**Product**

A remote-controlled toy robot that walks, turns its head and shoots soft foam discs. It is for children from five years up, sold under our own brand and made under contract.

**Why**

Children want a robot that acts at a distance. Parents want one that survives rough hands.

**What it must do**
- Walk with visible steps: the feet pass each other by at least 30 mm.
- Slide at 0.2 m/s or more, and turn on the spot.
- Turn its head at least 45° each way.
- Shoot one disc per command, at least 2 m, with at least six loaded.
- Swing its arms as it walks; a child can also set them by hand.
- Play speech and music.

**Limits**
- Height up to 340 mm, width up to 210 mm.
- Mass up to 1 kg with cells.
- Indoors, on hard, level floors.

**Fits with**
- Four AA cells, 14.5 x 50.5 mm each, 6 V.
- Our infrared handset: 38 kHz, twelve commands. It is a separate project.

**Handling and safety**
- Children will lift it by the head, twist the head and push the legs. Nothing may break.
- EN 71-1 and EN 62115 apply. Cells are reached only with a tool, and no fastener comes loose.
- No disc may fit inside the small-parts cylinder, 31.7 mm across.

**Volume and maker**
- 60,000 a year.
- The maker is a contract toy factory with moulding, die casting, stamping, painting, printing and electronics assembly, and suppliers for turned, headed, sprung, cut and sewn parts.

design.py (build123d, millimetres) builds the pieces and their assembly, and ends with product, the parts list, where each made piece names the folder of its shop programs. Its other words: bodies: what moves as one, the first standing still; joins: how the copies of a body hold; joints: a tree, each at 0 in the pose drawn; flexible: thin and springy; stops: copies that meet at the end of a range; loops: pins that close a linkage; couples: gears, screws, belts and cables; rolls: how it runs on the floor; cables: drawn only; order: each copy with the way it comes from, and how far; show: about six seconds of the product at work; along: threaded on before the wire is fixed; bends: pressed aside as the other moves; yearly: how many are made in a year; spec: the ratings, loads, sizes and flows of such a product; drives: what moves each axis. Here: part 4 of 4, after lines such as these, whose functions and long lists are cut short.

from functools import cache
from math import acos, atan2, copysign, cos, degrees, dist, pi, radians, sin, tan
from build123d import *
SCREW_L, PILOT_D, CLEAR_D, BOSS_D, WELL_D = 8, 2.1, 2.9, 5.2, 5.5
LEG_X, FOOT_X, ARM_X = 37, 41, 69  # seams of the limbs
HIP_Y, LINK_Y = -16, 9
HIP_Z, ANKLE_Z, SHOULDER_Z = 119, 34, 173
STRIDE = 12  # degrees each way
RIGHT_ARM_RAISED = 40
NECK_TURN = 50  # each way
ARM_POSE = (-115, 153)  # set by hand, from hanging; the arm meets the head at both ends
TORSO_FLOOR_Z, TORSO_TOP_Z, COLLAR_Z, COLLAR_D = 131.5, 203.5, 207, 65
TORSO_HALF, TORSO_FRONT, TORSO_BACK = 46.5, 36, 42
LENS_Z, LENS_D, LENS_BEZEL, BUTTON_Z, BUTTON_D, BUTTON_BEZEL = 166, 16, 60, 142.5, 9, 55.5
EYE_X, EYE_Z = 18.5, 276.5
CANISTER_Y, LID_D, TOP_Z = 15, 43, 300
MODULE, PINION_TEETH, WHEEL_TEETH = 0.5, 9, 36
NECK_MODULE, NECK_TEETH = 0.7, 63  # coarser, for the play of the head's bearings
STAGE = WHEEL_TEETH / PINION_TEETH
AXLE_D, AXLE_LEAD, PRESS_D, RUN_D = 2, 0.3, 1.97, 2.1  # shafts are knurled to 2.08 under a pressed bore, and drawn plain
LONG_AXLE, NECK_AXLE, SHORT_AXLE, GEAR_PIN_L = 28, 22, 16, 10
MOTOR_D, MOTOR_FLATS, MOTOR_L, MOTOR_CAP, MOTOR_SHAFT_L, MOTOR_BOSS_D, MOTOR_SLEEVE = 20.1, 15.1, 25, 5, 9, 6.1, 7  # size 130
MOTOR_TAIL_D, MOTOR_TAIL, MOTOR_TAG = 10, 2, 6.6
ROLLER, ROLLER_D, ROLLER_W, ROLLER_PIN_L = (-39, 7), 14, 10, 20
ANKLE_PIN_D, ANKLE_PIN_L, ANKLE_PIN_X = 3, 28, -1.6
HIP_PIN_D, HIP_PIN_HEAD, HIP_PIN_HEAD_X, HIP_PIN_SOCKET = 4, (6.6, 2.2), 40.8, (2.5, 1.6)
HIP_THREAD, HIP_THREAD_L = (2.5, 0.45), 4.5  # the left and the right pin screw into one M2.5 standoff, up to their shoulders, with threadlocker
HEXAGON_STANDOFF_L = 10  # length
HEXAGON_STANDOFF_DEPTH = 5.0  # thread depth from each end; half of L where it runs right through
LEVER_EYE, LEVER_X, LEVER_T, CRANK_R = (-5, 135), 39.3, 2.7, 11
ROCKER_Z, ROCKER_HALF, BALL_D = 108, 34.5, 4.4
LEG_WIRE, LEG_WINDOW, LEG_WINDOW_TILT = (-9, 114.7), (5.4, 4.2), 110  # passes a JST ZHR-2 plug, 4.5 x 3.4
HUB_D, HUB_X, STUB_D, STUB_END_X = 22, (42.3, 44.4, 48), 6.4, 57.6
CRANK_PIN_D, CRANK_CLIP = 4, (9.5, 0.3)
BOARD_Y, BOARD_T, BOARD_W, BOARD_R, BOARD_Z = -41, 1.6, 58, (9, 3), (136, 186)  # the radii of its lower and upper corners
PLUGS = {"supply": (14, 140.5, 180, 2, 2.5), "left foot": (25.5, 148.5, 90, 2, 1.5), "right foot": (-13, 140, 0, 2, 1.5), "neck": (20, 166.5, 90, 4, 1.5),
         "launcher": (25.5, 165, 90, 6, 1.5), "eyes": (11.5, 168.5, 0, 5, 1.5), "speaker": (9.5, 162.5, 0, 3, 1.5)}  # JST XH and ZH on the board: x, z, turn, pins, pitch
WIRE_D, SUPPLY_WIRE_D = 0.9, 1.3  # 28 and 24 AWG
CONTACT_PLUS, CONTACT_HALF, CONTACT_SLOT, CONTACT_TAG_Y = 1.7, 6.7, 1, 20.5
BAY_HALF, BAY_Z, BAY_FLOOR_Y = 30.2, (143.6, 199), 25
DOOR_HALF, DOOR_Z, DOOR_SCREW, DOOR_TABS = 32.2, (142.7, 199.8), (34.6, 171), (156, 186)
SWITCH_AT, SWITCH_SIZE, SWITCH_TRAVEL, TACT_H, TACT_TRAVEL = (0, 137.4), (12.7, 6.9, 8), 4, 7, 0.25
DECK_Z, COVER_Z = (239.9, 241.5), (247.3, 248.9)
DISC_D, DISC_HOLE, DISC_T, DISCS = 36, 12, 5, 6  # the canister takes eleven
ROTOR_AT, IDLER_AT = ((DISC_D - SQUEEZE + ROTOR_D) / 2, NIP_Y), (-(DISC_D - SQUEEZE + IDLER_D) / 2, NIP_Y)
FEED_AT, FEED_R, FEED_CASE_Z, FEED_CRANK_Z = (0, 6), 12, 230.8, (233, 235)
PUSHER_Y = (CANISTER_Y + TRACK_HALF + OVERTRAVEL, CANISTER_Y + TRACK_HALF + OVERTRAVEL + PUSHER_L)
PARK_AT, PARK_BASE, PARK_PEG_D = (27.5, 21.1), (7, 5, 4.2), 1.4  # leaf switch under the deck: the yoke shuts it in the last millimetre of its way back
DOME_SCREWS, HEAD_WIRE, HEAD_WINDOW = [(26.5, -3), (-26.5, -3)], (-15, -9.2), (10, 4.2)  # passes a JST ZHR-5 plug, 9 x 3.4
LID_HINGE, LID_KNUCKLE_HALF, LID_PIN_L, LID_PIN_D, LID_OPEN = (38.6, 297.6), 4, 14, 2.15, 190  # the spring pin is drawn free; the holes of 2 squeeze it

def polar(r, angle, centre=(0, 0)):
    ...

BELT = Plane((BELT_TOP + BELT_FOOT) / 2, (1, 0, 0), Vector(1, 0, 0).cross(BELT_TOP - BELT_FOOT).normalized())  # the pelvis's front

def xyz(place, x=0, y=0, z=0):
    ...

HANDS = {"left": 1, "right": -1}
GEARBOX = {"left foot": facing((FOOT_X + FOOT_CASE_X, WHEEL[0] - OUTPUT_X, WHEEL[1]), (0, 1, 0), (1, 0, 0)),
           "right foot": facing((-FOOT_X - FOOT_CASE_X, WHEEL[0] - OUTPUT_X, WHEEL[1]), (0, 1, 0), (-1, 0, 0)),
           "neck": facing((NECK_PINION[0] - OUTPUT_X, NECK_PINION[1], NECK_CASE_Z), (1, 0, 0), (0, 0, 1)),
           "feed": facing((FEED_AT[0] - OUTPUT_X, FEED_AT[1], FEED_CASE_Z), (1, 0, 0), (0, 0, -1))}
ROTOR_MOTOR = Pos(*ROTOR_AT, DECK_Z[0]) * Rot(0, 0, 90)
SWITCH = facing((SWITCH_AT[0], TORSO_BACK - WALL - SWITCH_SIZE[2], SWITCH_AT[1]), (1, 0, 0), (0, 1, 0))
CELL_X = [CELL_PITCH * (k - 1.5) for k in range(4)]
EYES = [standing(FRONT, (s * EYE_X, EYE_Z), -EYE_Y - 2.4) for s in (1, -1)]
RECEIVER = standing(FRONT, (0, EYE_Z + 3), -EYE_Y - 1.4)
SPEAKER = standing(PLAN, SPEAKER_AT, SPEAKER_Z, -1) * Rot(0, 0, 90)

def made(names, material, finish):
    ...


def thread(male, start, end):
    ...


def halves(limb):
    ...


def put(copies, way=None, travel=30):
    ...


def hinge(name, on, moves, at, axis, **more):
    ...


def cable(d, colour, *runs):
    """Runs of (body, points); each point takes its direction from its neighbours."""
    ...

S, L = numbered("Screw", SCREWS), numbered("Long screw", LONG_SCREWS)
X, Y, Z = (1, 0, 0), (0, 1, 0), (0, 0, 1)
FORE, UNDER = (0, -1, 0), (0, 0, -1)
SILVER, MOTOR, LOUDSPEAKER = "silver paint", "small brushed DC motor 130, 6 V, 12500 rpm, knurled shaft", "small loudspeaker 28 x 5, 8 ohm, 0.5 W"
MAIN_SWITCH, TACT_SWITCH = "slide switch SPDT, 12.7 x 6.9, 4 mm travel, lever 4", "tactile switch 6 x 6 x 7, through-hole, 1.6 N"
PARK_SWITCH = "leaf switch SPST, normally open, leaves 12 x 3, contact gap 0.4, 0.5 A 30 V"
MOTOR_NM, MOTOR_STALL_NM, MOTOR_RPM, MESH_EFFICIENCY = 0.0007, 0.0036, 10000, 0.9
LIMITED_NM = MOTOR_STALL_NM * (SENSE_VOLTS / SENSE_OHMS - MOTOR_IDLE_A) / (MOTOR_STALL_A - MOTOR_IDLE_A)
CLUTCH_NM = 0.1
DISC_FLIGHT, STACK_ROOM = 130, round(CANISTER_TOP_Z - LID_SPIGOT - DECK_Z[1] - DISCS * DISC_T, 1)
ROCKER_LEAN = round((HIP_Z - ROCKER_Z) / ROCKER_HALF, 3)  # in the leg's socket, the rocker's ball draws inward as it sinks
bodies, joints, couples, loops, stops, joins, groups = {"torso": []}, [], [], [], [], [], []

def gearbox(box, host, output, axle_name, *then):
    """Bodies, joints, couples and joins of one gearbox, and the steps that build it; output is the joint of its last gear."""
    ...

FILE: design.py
for n, (hand, s) in enumerate(HANDS.items(), 1):
    Hand, out, inward = hand.capitalize(), (s, 0, 0), (-s, 0, 0)
    foot, leg, arm, fist = ([f"{Hand} {limb} {side}-1" for side in ("outer", "inner")] for limb in ("foot", "leg", "arm", "fist"))
    ankle_pins, raised = [f"Ankle pin-{2 * n - 1}", f"Ankle pin-{2 * n}"], RIGHT_ARM_RAISED * (s < 0)
    bodies |= {f"{hand} leg": [*leg, *S[f"{hand} leg"]], f"{hand} link": [f"Rear link-{n}"], f"{hand} lever": [f"Arm lever-{n}", f"Lever washer-{n}", *S[f"{hand} lever"]],
               f"{hand} foot": [*foot, f"Toe trim-{n}", f"Roller pin-{n}", *ankle_pins, *S[f"{hand} foot"]],
               f"{hand} wheel": [f"Wheel-{n}", f"Tyre-{n}"], f"{hand} roller": [f"Roller-{n}"],
               f"{hand} hub": [f"Shoulder hub-{n}", f"Crank clip-{n}", f"Shoulder spring-{n}", f"Shoulder washer-{n}", *S[f"{hand} hub"]],
               f"{hand} arm": [f"Shoulder inner-{n}", f"Shoulder outer-{n}", f"Stud strip-{n}", *arm, *fist, *S[f"{hand} shoulder"], *S[f"{hand} elbow"], *S[f"{hand} fist"]]}
    # The arm's pose is held by the friction of the shoulder shell on the hub's face, under the spring; the spring turns with either
    joints += [hinge(f"{hand} hip", "torso", f"{hand} leg", (s * LEG_X, HIP_Y, HIP_Z), X, **({"range": [-STRIDE, STRIDE], "holds_by": "load"} if s > 0 else {})),
               hinge(f"{hand} ankle", f"{hand} leg", f"{hand} foot", (s * LEG_X, HIP_Y, ANKLE_Z), X),
               hinge(f"{hand} link", "torso", f"{hand} link", (s * LEG_X, LINK_Y, HIP_Z), X),
               hinge(f"{hand} lever", f"{hand} link", f"{hand} lever", (s * LEG_X, *LEVER_EYE), X),
               hinge(f"{hand} shoulder", "torso", f"{hand} hub", (s * HUB_X[1], 0, SHOULDER_Z), X),
               hinge(f"{hand} arm pose", f"{hand} hub", f"{hand} arm", (s * (HUB_X[2] + 1), 0, SHOULDER_Z), X, range=[end + raised for end in ARM_POSE], holds_by=[f"Shoulder spring-{n}", f"Shoulder inner-{n}"]),
               hinge(f"{hand} roller", f"{hand} foot", f"{hand} roller", (s * FOOT_X, *ROLLER), X)]
    loops += [{"between": [f"{hand} link", f"{hand} foot"], "at": [s * LEG_X, LINK_Y, ANKLE_Z], "axis": X},
              {"between": [f"{hand} lever", f"{hand} hub"], "at": [s * (LEVER_X + LEVER_T / 2), CRANK_R, SHOULDER_Z], "axis": X},
              {"type": "slot", "between": [f"{hand} leg", "rocker"], "at": [s * ROCKER_HALF, HIP_Y, ROCKER_Z], "axis": X, "along": [s * ROCKER_LEAN, 0, 1]}]
    joins += [[f"Wheel-{n}", f"Long axle-{n}", "press"], [f"Tyre-{n}", f"Wheel-{n}", "press"], [f"Toe trim-{n}", foot[0], "glue"], [f"Stud strip-{n}", f"Shoulder outer-{n}", "glue"],
              [f"Crank clip-{n}", f"Shoulder hub-{n}", "press"], [f"Hose-{n}", "Chest plate-1", "glue"], [f"Eye lamp-{n}", "Eye carrier-1", "glue"]]
    gearbox(f"{hand} foot", f"{hand} foot", f"{hand} wheel", f"Long axle-{n}")
    groups += [
        {"group": f"{hand} link", "steps": [put(f"Rear link-{n}"), put(f"Arm lever-{n}", out), put(f"Lever washer-{n}", inward), put(S[f"{hand} lever"], inward)]},
        {"group": f"{hand} shin", "steps": [put(leg[0]), put(f"@{hand} link", inward), put(leg[1], inward), put(S[f"{hand} leg"], inward)]},
        {"group": f"{hand} leg", "steps": [
            put(foot[0]), put(f"@{hand} foot gearbox", inward, 50), put(L[f"{hand} foot"], inward), put(f"Wheel-{n}", inward), put(f"Tyre-{n}", inward),
            put([f"Roller pin-{n}", *ankle_pins], inward, 40), put(f"Roller-{n}", inward), put(f"@{hand} shin", inward, 50), put(foot[1], inward, 50), put(S[f"{hand} foot"], inward, 40), put(f"Toe trim-{n}", Z, 4)]},
        {"group": f"{hand} forearm", "steps": [put(arm[0]), put(arm[1], inward), put(S[f"{hand} elbow"], inward), put(fist[0], out), put(fist[1], inward), put(S[f"{hand} fist"], inward)]},
        {"group": f"{hand} shoulder cap", "steps": [put(f"Shoulder outer-{n}"), put(f"Stud strip-{n}", inward)]},
        {"group": f"{hand} arm", "steps": [
            put(f"Shoulder hub-{n}"), put(f"Shoulder inner-{n}", out), put(f"Shoulder spring-{n}", out), put(f"Shoulder washer-{n}", out), put(S[f"{hand} hub"], out),
            put(f"@{hand} forearm", out), put(f"@{hand} shoulder cap", out), put(S[f"{hand} shoulder"], inward)]}]

DISC_NAMES = [f"Disc-{k + 1}" for k in range(DISCS)]
SPEAKER_PARTS = [f"Speaker {part}-1" for part in ("basket", "cone", "gasket", "terminals")]
PARK_PARTS = ["Park switch base-1", "Park switch leaves-1"]
CONTACTS = ["Bridge contact-1", "Bridge contact-2", "Middle contact-1", "Plus contact-1", "Minus contact-1"]
# The neck gear and its spring turn with the head only until the clutch slips
bodies |= {"rocker": ["Rocker-1"], "neck pinion": ["Neck pinion-1"], "feed crank": ["Feed crank-1"], "pusher": ["Pusher-1"], "idler": ["Idler-1"], "lid": ["Canister lid-1"], "disc": DISC_NAMES[:1], "stack": DISC_NAMES[1:],
           "rotor": ["Rotor-1", "Rotor tyre-1", "Motor shaft-5"], "start button": ["Start button-1", "Start switch button-1"], "main switch": ["Main switch lever-1"],
           "head": ["Head bowl-1", "Head shell-1", "Neck post-1", "Neck collar-1", "Neck gear-1", "Clutch spring-1", "Dome-1", "Canister-1", "Hinge pin-1", "Eye carrier-1", "Eye lamp-1", "Eye lamp-2", "Infrared receiver-1",
                    *SPEAKER_PARTS, *PARK_PARTS, "Launcher deck-1", "Motor-5", "Motor capacitor-5", "Gear pin-9", *S["post"], *S["head"], *S["dome"], *L["deck"]]}
joints += [hinge("rocker", "torso", "rocker", (0, HIP_Y, ROCKER_Z), Z),
           hinge("neck", "torso", "head", (0, 0, COLLAR_Z - 1), Z, range=[-NECK_TURN, NECK_TURN]),
           hinge("rotor", "head", "rotor", (*ROTOR_AT, DECK_Z[1]), Z),
           hinge("idler", "head", "idler", (*IDLER_AT, DECK_Z[1] + 3), Z),
           hinge("lid", "head", "lid", (0, *LID_HINGE), (-1, 0, 0), range=[0, LID_OPEN], holds_by=["Hinge pin-1", "Canister lid-1"]),
           {"name": "pusher", "type": "slide", "on": "head", "moves": "pusher", "at": [0, sum(PUSHER_Y) / 2, DECK_Z[1]], "axis": FORE},
           {"name": "disc", "type": "slide", "on": "head", "moves": "disc", "at": [0, CANISTER_Y, DECK_Z[1] + DISC_T / 2], "axis": FORE, "range": [0, DISC_FLIGHT], "comes_out": True},
           {"name": "stack", "type": "slide", "on": "head", "moves": "stack", "at": [0, CANISTER_Y, DECK_Z[1] + 2 * DISC_T], "axis": Z, "range": [0, STACK_ROOM], "holds_by": "load"},
           {"name": "start button", "type": "slide", "on": "torso", "moves": "start button", "at": [0, -BUTTON_BEZEL + 1, BUTTON_Z], "axis": Y, "range": [0, TACT_TRAVEL]},
           {"name": "main switch", "type": "slide", "on": "torso", "moves": "main switch", "at": xyz(SWITCH, z=SWITCH_SIZE[2]), "axis": X, "range": [0, SWITCH_TRAVEL]}]
gearbox("neck", "torso", "neck pinion", "Neck axle-1")
gearbox("feed", "head", "feed crank", "Short axle-1", put("Feed crank-1", Z))
next(joint for joint in joints if joint["name"] == "feed crank")["after"] = {"disc": DISC_FLIGHT}
couples.append({"follows": "neck pinion", "drive": "neck", "ratio": -NECK_TEETH / PINION_TEETH, "between": ["Neck pinion-1", "Neck gear-1"]})
loops.append({"type": "slot", "between": ["pusher", "feed crank"], "at": [FEED_AT[0], FEED_AT[1] + FEED_R, FEED_CRANK_Z[1] + 1.5], "axis": Z, "along": X})
# The stride ends at the ankles, the right one as well as the left, and on both halves of leg and foot
stops += [{"joint": "left hip", "at": s * STRIDE, "between": ["Left leg outer-1", "Left foot inner-1"]} for s in (1, -1)]
stops += [{"joint": "neck", "at": s * NECK_TURN, "between": ["Neck post-1", "Neck frame-1"]} for s in (1, -1)]

# The contacts hold in their slots by barbs; the hinge pin springs into the dome's lugs, and drags in the lid's knuckle
joins += [["Neck pinion-1", "Neck axle-1", "press"], ["Feed crank-1", "Short axle-1", "press"], ["Motor-5", "Launcher deck-1", "press"], ["Rotor-1", "Motor shaft-5", "press"],
          ["Rotor tyre-1", "Rotor-1", "overmould"], ["Park switch base-1", "Launcher deck-1", "glue"], ["Motor capacitor-5", "Motor-5", "solder"], ["Hinge pin-1", "Dome-1", "press"], ["Speaker gasket-1", "Head bowl-1", "glue"],
          ["Eye carrier-1", "Head shell-1", "glue"], ["Infrared receiver-1", "Eye carrier-1", "glue"], ["Chest lens-1", "Chest plate-1", "glue"],
          ["Chest lamp-1", "Main board-1", "solder"], ["Start switch body-1", "Main board-1", "solder"], ["Main switch body-1", "Torso back-1", "glue"],
          ["Belt plate-1", "Pelvis left-1", "glue"], *[[name, "Torso back-1", "press"] for name in CONTACTS], *[[*pair, "rests"] for pair in zip(DISC_NAMES[2:], DISC_NAMES[1:])]]
groups += [
    {"group": "rotor", "steps": [put("Rotor-1"), put("Rotor tyre-1", Z)]},  # in the second mould
    {"group": "launcher", "steps": [put("Launcher deck-1"), put(["Motor-5", "Motor shaft-5"], UNDER), put("Motor capacitor-5", UNDER), put("@rotor", Z), put("Gear pin-9", Z), put("Idler-1", Z),
                                    put("Pusher-1", Y, 60), put(PARK_PARTS, UNDER)]},
    {"group": "eyes", "steps": [put("Eye carrier-1"), put(["Eye lamp-1", "Eye lamp-2", "Infrared receiver-1"], Y)]},
    {"group": "crown", "steps": [put("Head shell-1"), put("@eyes", Z), put("Dome-1", Z, 40), put(S["dome"], UNDER, 40)]},
    {"group": "neck drive", "steps": [put("Neck frame-1"), put("@neck gearbox", UNDER), put(L["neck"], UNDER), put("Neck pinion-1", Z)]},
    {"group": "head", "steps": [
        put("Head bowl-1"), put("Neck collar-1", UNDER), put("Clutch spring-1", UNDER), put("Neck gear-1", UNDER), put("Neck post-1", UNDER), put(S["post"], Z, 40), put(SPEAKER_PARTS, Z),
        put("@feed gearbox", Z), put(L["feed"], Z), put("@launcher", Z, 50), put("Canister-1", Z), put(L["deck"], Z), put("@crown", Z, 70), put(S["head"], UNDER), put("@neck drive", UNDER)]},
    {"group": "board", "steps": [put("Main board-1"), put(["Start switch body-1", "Start switch button-1"], FORE), put("Chest lamp-1", FORE)]},
    {"group": "chest", "steps": [put("Chest plate-1"), put(["Hose-1", "Hose-2"], FORE), put(["Chest lens-1", "Start button-1"], Y), put("@board", Y), put(S["board"], Y)]},
    {"group": "back", "steps": [put("Torso back-1"), put(["Main switch body-1", "Main switch lever-1"], FORE, 50), put(CONTACTS, Y)]},
    {"group": "limbs", "steps": [
        put("Pelvis right-1"), put(["Rocker-1", "Hip coupling-1", "Hip coupling-2"], X), put("Pelvis left-1", X), put(S["pelvis"], X), put("Belt plate-1", [round(v, 3) for v in BELT.z_dir]),
        put("@left leg", X, 40), put(["Pivot pin-1", "Pivot pin-2"], X, 45), put("@right leg", (-1, 0, 0), 40), put(["Pivot pin-3", "Pivot pin-4"], (-1, 0, 0), 45),
        put("@left arm", X), put("Crank clip-1", (-1, 0, 0), 10), put("@right arm", (-1, 0, 0)), put("Crank clip-2", X, 10)]}]
# The torso's front lies on its face in a nest. The pelvis is laid into it, each arm is swung down on its lever into its half bore, and the neck frame's screws hold arms and head while the back goes on.
# Each unit comes with its lead and plug. As the unit goes in, the plug is passed through the windows on its way: those of leg and pelvis, or those of head shell and neck.
# The supply's leads are soldered to the tags inside the back. All plugs go in before the back is shut; wires have no steps of their own
order = [
    *groups, put("Torso front-1"), put("@chest", FORE), put(S["chest"], Y, 45), put("@limbs", Y, 160), put("@head", Y, 80), put(S["frame"], Y, 60), put("@back", Y, 70), put(S["torso"], Y, 65),
    put(["Cell-1", "Cell-3"], Y), put(["Cell-2", "Cell-4"], Y), put("Screw retainer-1", Y),
    {"put": ["Battery door-1"], "turn": {"at": [-DOOR_HALF, TORSO_BACK, DOOR_SCREW[1]], "axis": Z, "angle": 30}, "path": [[*polar(25, 30), 0]]}, put(S["door"], Y),
    *[put(name, Z, 60) for name in DISC_NAMES], put("Canister lid-1", Z), put("Hinge pin-1", X)]


def drive(joint, motor, meshes, ratio, limit=1):
    torque, most = ratio * MESH_EFFICIENCY ** meshes, LIMITED_NM if meshes else MOTOR_STALL_NM
    return {"joint": joint, "by": [f"Motor-{motor}", f"Motor shaft-{motor}"], "rated": round(min(MOTOR_NM * torque, limit), 4), "peak": round(min(most * torque, limit), 4), "speed": round(MOTOR_RPM * 6 / ratio)}


def plug(name, pin):
    """Into a pin of a plug on the board, counted from 0, and the point that the wire leaves it for."""
    x, z, turn, pins, pitch = PLUGS[name]
    u, z = polar(pitch * (pin - (pins - 1) / 2), turn, (-x, z))
    return (-u, BOARD_Y + 2, z), (-u, BOARD_Y + 10, z)


def abreast(offset, *points):
    return [tuple(Vector(*point) + offset) for point in points]


def motor_tag(place, pin):
    return xyz(place, MOTOR_TAG * (1 - 2 * pin), z=-MOTOR_L - 2.5)


def leg_wire(hand, s, pin):
    (y, z), side, tag = LEG_WIRE, Vector(0.3, 0.3, 0.3) * (1 - 2 * pin), motor_tag(GEARBOX[f"{hand} foot"], pin)
    return cable(WIRE_D, ("yellow", "blue")[pin], ("torso", *plug(f"{hand} foot", pin), *abreast(side, (s * 7, -14, 144), (s * 5, -4, 135), (s * 5, -5, 123), (s * 8.5, y + 1, z + 2.5), (s * 14, y, z), (s * 19, y, z))),
                 (f"{hand} leg", *abreast(side, (s * 25.5, y, z), (s * 32, y - 1, z - 8), (s * 34, -11, 88), (s * 36, -11, 66), (s * 37, -8.5, 50), (s * 37, -10.5, 38), (s * 37, HIP_Y + 5.4, ANKLE_Z - 5))),
                 (f"{hand} foot", *abreast(side, (s * 34, -7.5, 25.6), (s * 21, -8, 24)), (s * 14.6, (tag[1] - 8) / 2, 20), tag))


def head_wire(place, name, pin, colour, branch, end):
    """One of the thirteen wires that rise through the neck post, out of a slack loop in the torso; place is its place in the bundle."""
    side = Vector(*polar(1.7, 40 * place) if place < 9 else polar(0.7, 90 * place), 0)
    return cable(WIRE_D, colour, ("torso", *plug(name, pin), *abreast(side, (16, -17, 157), (8, -2, 158), (1, 0, 173))),
                 ("head", *abreast(side, (0, 0, 188), (0, 0, 207)), *abreast(side * 0.6, (0, -5, 215), *branch), end))


def supply_wire(colour, pin, *start):
    """It lies in a loop in the torso, so that the back can stand 100 mm off while the plug goes in or comes out."""
    loop = [(-16, 12, 152), (-20, 12, 168), (-6, 13, 179), (14, 13, 178), (22, 11, 165), (21, 3, 150), (15, -16, 144)]
    return cable(SUPPLY_WIRE_D, colour, ("torso", *start, *abreast(Vector(1, 1.4, 0) * pin, *loop), *plug("supply", pin)[::-1]))


# Supply: four AA cells, 6 V, through the main switch in the minus lead, which stops everything, a resettable fuse of 1.5 A, and Q1, which blocks reversed cells.
# The robot draws about 1 A in a dance. A motor takes 0.28 A at its rated load, and has a capacitor across its terminals and a resettable fuse of its own,
# which holds 0.3 A and trips at 0.6 A. Stalled, a geared motor is held to 0.67 A by its bridge, and the rotor's takes 0.9 A.
#   6 V     foot motors: bridges of U3, a yellow and a blue wire down each leg; neck motor: bridge B of U4, white wires;
#           feed motor: bridge A of U4, green wires; rotor motor: Q2, orange wires
#   3.3 V   from U1, 0.3 A at most: controller U2; voice chip U5, which holds speech and music and drives the speaker (8 ohm, grey wires); park switch (white, black);
#           infrared receiver (black, brown, violet) and eye lamps (red); chest lamp and start switch on the board
# A shot is one turn of the feed crank: the bridge brakes when the park switch shuts, and backs the pusher out of a jam if it has not shut within a second.
# The neck and the feet are timed. The controller's program, the recordings and the hand-held remote control are left out
TO_ROTOR = [[(9, -5, 215), (21, 0, 211.4)], [(10, -16, 213), (22, -15, 211)]]
TO_FEED = [(-14, -14, 217), (-31, -17, 229), (-35, -14, 248), (-33, -4, 262)]
TO_PARK = [(11, -9, 216), (16, 3, 217), (24, 14, 222), (38, 17, 229), (39, 20, 236)]
TO_SPEAKER = [(12, -9, 216), (17, 3, 219), (19, 17, 227), (16, 29, 232.5)]
TO_DOME = [(-13, -18, 218), (-32, -26, 231), (-47, -22, 240), (-46, -12, 249), (-36, -20, 251), (-30, -30, 254), (-20, -24, 258), (-16, -12, 261), (*HEAD_WIRE, 269.5)]  # its loop lets the shell lie open beside the bowl
GROUND_LEAD = xyz(RECEIVER, 0, -6, -2.5)
TAG_Y, TAG_Z = CONTACT_TAG_Y + 0.5, BAY_Z[0] + 0.4
cables = [
    supply_wire("red", 0, (CELL_X[0], TAG_Y, TAG_Z), (CELL_X[0] + 1, 16, TAG_Z + 2)),
    cable(SUPPLY_WIRE_D, "black", ("torso", (CELL_X[3], TAG_Y, TAG_Z), (CELL_X[3] - 1, 15, TAG_Z + 1), (15, 9, 143), (7, 13, 139), (4.7, 22, SWITCH_AT[1]), xyz(SWITCH, 4.7, z=-2.5))),
    supply_wire("black", 1, xyz(SWITCH, z=-2.5), (0, 21, 138), (-7, 15, 143)),
    *[leg_wire(hand, s, pin) for hand, s in HANDS.items() for pin in (0, 1)],
    *[cable(WIRE_D, "white", ("torso", *plug("neck", 3 * pin), *abreast(Vector(0, pin, 0), (12, -24, 156), (2, -19, 145), *[(-8, -14, 141.5), (-20, -12, 142)][:pin + 1]), motor_tag(GEARBOX["neck"], pin))) for pin in (0, 1)],
    *[head_wire(pin, "launcher", pin, "orange", TO_ROTOR[pin], motor_tag(ROTOR_MOTOR, pin)) for pin in (0, 1)],
    *[head_wire(2 + pin, "launcher", 4 + pin, "green", TO_FEED, motor_tag(GEARBOX["feed"], pin)) for pin in (0, 1)],
    *[head_wire(4 + pin, "launcher", 2 + pin, colour, TO_PARK, (PARK_AT[0] + 5.5 + 2 * pin, PARK_AT[1] - 0.9 + pin, DECK_Z[0] - 2.3)) for pin, colour in enumerate(("white", "black"))],
    *[head_wire(6 + pin, "speaker", 2 * pin, "grey", TO_SPEAKER, xyz(SPEAKER, 1.35 * (1 - 2 * pin), -9, -3.9)) for pin in (0, 1)],
    *[head_wire(8 + pin, "eyes", pin, colour, [*TO_DOME, (-11, -9.5, 274.5), (x - 2, -11.5, 275)], xyz(RECEIVER, x, -6, -2.5)) for pin, colour, x in ((0, "black", 0), (3, "brown", -2.54), (4, "violet", 2.54))],
    *[head_wire(8 + pin, "eyes", pin, "red", [*TO_DOME, *way], xyz(eye, s * 1.27, z=-3.5))
      for pin, s, eye, way in zip((1, 2), (1, -1), EYES, ([(-9, -8.5, EYE_Z), (15.5, -9.5, EYE_Z + 1.5)], [(-17.5, -9.5, EYE_Z)]))],
    *[cable(WIRE_D, "black", ("head", GROUND_LEAD, (s * 6, -12, EYE_Z - 2), (s * 13, -11.5, EYE_Z - 1), xyz(eye, -s * 1.27, z=-3.5))) for s, eye in zip((1, -1), EYES)]]

product = {
    "name": "Infrared remote control toy robot that walks and shoots foam discs",
    "yearly": 60000,
    "pieces": {
        **made(["Torso front", "Torso back", "Chest plate", "Battery door", "Pelvis left", "Pelvis right", "Belt plate", "Rear link", "Arm lever", "Toe trim", "Shoulder inner", "Shoulder outer",
                "Head bowl", "Head shell", "Eye carrier", *halves("leg"), *halves("fist")], "ABS", SILVER),
        **made([*halves("foot"), *halves("arm"), "Hose", "Roller"], "ABS", "black plastic"),
        **made(["Wheel", "Rotor"], "PP", "black plastic"),
        **made(["Gear case", "Gear lid", "Neck frame", "Neck post"], "ABS", "white plastic"),
        **made(["Launcher deck"], "ABS", "light grey plastic"),
        **made(["Stud strip"], "ABS", "#2a86d0 plastic"),
        **made(["Start button"], "ABS", "#4a3aa8 plastic"),
        **made(["Dome", "Canister", "Canister lid"], "PC", "#c98ad8 clear"),
        **made(["Chest lens"], "PC", "#ff4060 clear"),
        **made(["Pinion", "Compound gear", "Output gear", "Neck pinion", "Neck gear", "Neck collar", "Rocker", "Shoulder hub", "Idler", "Pusher", "Feed crank"], "acetal (POM)", "white plastic"),
        **made(["Tyre", "Rotor tyre"], "TPE", "black rubber"),
        **made(["Long axle", "Neck axle", "Short axle"], "cold-heading steel C10C", "zinc steel"),
        "Pivot pin": {"folder": "pivot_pin", "material": "bolt steel 23MnB4", "finish": "zinc steel",
                      "threads": [thread(True, HEXAGON_STANDOFF_L / 2 - HIP_PIN_HEAD_X - HIP_THREAD_L, HEXAGON_STANDOFF_L / 2 - HIP_PIN_HEAD_X)]},
        **made(["Shoulder spring", "Clutch spring"], "spring steel", "steel"),
        **made(["Disc"], "foam", "yellow foam"),
        **made(["Main board"], "FR4", "red"),
        "Motor": {"bought": MOTOR, "material": "steel", "finish": "zinc steel", "grams": 16.6},
        "Motor shaft": {"bought": MOTOR, "material": "steel", "finish": "steel", "grams": 0.27},
        "Motor capacitor": {"bought": "ceramic capacitor 100 nF 50 V, radial leads", "material": "ceramic", "finish": "#d08a30 plastic", "grams": 0.15},
        "Screw retainer": {"bought": "retaining washer for a 2.6 screw, 5 x 0.5, nylon", "material": "pa6", "finish": "white plastic", "grams": 0.01},
        "Hip coupling": {"bought": "hexagon standoff M2.5 x 10, female-female, 5 across flats, brass", "material": "brass", "finish": "brass", "grams": 1.52,
                         "threads": [thread(False, end, HEXAGON_STANDOFF_DEPTH) for end in (0, HEXAGON_STANDOFF_L)]},
        "Crank clip": {"bought": f"push-on retaining washer for a {CRANK_PIN_D} mm stud, 9.5 x 0.3", "material": "spring steel", "finish": "blackened steel", "grams": 0.14, "flexible": True},
        "Park switch base": {"bought": PARK_SWITCH, "material": "pa6", "finish": "white plastic", "grams": 0.15},
        "Park switch leaves": {"bought": PARK_SWITCH, "material": "phosphor bronze", "finish": "brass", "grams": 0.2, "flexible": True},
        "Hinge pin": {"bought": f"coiled spring pin ISO 8751 {AXLE_D} x {LID_PIN_L}, light duty", "material": "spring steel", "finish": "steel", "grams": 0.15, "flexible": True},
        "Main switch body": {"bought": MAIN_SWITCH, "material": "zinc steel", "finish": "zinc steel", "grams": 1.54},
        "Main switch lever": {"bought": MAIN_SWITCH, "material": "pom", "finish": "black plastic", "grams": 0.3},
        "Start switch body": {"bought": TACT_SWITCH, "material": "pa6", "finish": "black plastic", "grams": 0.25},
        "Start switch button": {"bought": TACT_SWITCH, "material": "pom", "finish": "grey plastic", "grams": 0.05},
        "Speaker basket": {"bought": LOUDSPEAKER, "material": "zinc steel", "finish": "zinc steel", "grams": 5.2},
        "Speaker cone": {"bought": LOUDSPEAKER, "material": "paper or polyester film", "finish": "black", "grams": 0.16, "flexible": True},
        "Speaker gasket": {"bought": LOUDSPEAKER, "material": "grey board", "finish": "grey", "grams": 0.08},
        "Speaker terminals": {"bought": LOUDSPEAKER, "material": "epoxy board with solder pads", "finish": "green", "grams": 0.03},
        "Infrared receiver": {"bought": "infrared receiver module 38 kHz, 3.3 V, 3 leads", "material": "epoxy", "finish": "black plastic", "grams": 0.4},
        "Chest lamp": {"bought": "LED 5", "finish": "red plastic"},
        "Eye lamp": {"bought": "LED 5", "finish": "red plastic"},
        "Cell": {"bought": "CELL AA", "grams": 23},
        **{name: {"bought": f"contact strip 13.4 wide, {kind}, nickel-plated steel", "material": "steel", "finish": "nickel", "grams": grams} for name, kind, grams in (
            ("Bridge contact", "dual, plus and spring, left hand", 1.4), ("Middle contact", "dual, plus and spring, right hand", 1.4), ("Plus contact", "single plus", 0.5), ("Minus contact", "single spring", 0.9))},
        "Screw": {"bought": f"TAPPING 2.6x{SCREW_L}"},
        "Long screw": {"bought": "TAPPING 2.2x16"},
        "Lid screw": {"bought": "TAPPING 2.2x6.5"},
        **{name: {"bought": "large washer ISO 7093 M3, 3.2 x 9 x 0.8", "material": "steel", "finish": "zinc steel", "grams": 0.35} for name in ("Shoulder washer", "Lever washer")},
        **{name: {"bought": f"ISO2338 {d}x{length}"} for name, d, length in (
            ("Gear pin", AXLE_D, GEAR_PIN_L), ("Ankle pin", ANKLE_PIN_D, ANKLE_PIN_L), ("Roller pin", AXLE_D, ROLLER_PIN_L))}},
    "bodies": bodies, "joints": joints, "couples": couples, "loops": loops, "stops": stops, "joins": joins, "order": order, "cables": cables,
    "bends": [["Park switch leaves-1", "Pusher-1"]],
    "drives": [drive("left wheel", 1, 3, STAGE ** 3), drive("right wheel", 2, 3, STAGE ** 3), drive("neck", 3, 4, STAGE ** 3 * NECK_TEETH / PINION_TEETH, CLUTCH_NM),
               drive("feed crank", 4, 3, STAGE ** 3), drive("rotor", 5, 0, 1)],
    "rolls": {"along": FORE, "wheels": [[f"{hand} {joint}", f"{piece}-{n}"] for n, hand in enumerate(HANDS, 1) for joint, piece in (("wheel", "Tyre"), ("roller", "Roller"))]},
    "show": [{"move": {"main switch": SWITCH_TRAVEL}, "seconds": 0.2}, {"move": {"start button": TACT_TRAVEL}, "seconds": 0.1}, {"move": {"start button": 0}, "light": True, "seconds": 0.2},
             {"move": {"left hip": -STRIDE, "roll": 18}, "seconds": 0.6}, {"move": {"left hip": STRIDE, "roll": 54}, "seconds": 0.8},
             {"move": {"left hip": -STRIDE, "roll": 90}, "seconds": 0.8}, {"move": {"left hip": 0, "roll": 108}, "seconds": 0.6},
             {"move": {"neck": 45}, "seconds": 0.7}, {"move": {"neck": -45}, "seconds": 1.1}, {"move": {"neck": 0, "rotor": 720}, "seconds": 0.7},
             {"move": {"feed crank": 180, "disc": 30, "rotor": 1440}, "seconds": 0.5, "steady": True}, {"move": {"feed crank": 360, "disc": DISC_FLIGHT, "rotor": 2160, "idler": -180}, "seconds": 0.5, "steady": True}],
    "spec": {"size": [None, None, TOP_Z], "grams": 890, "volts": 6, "use": "toy"},
}
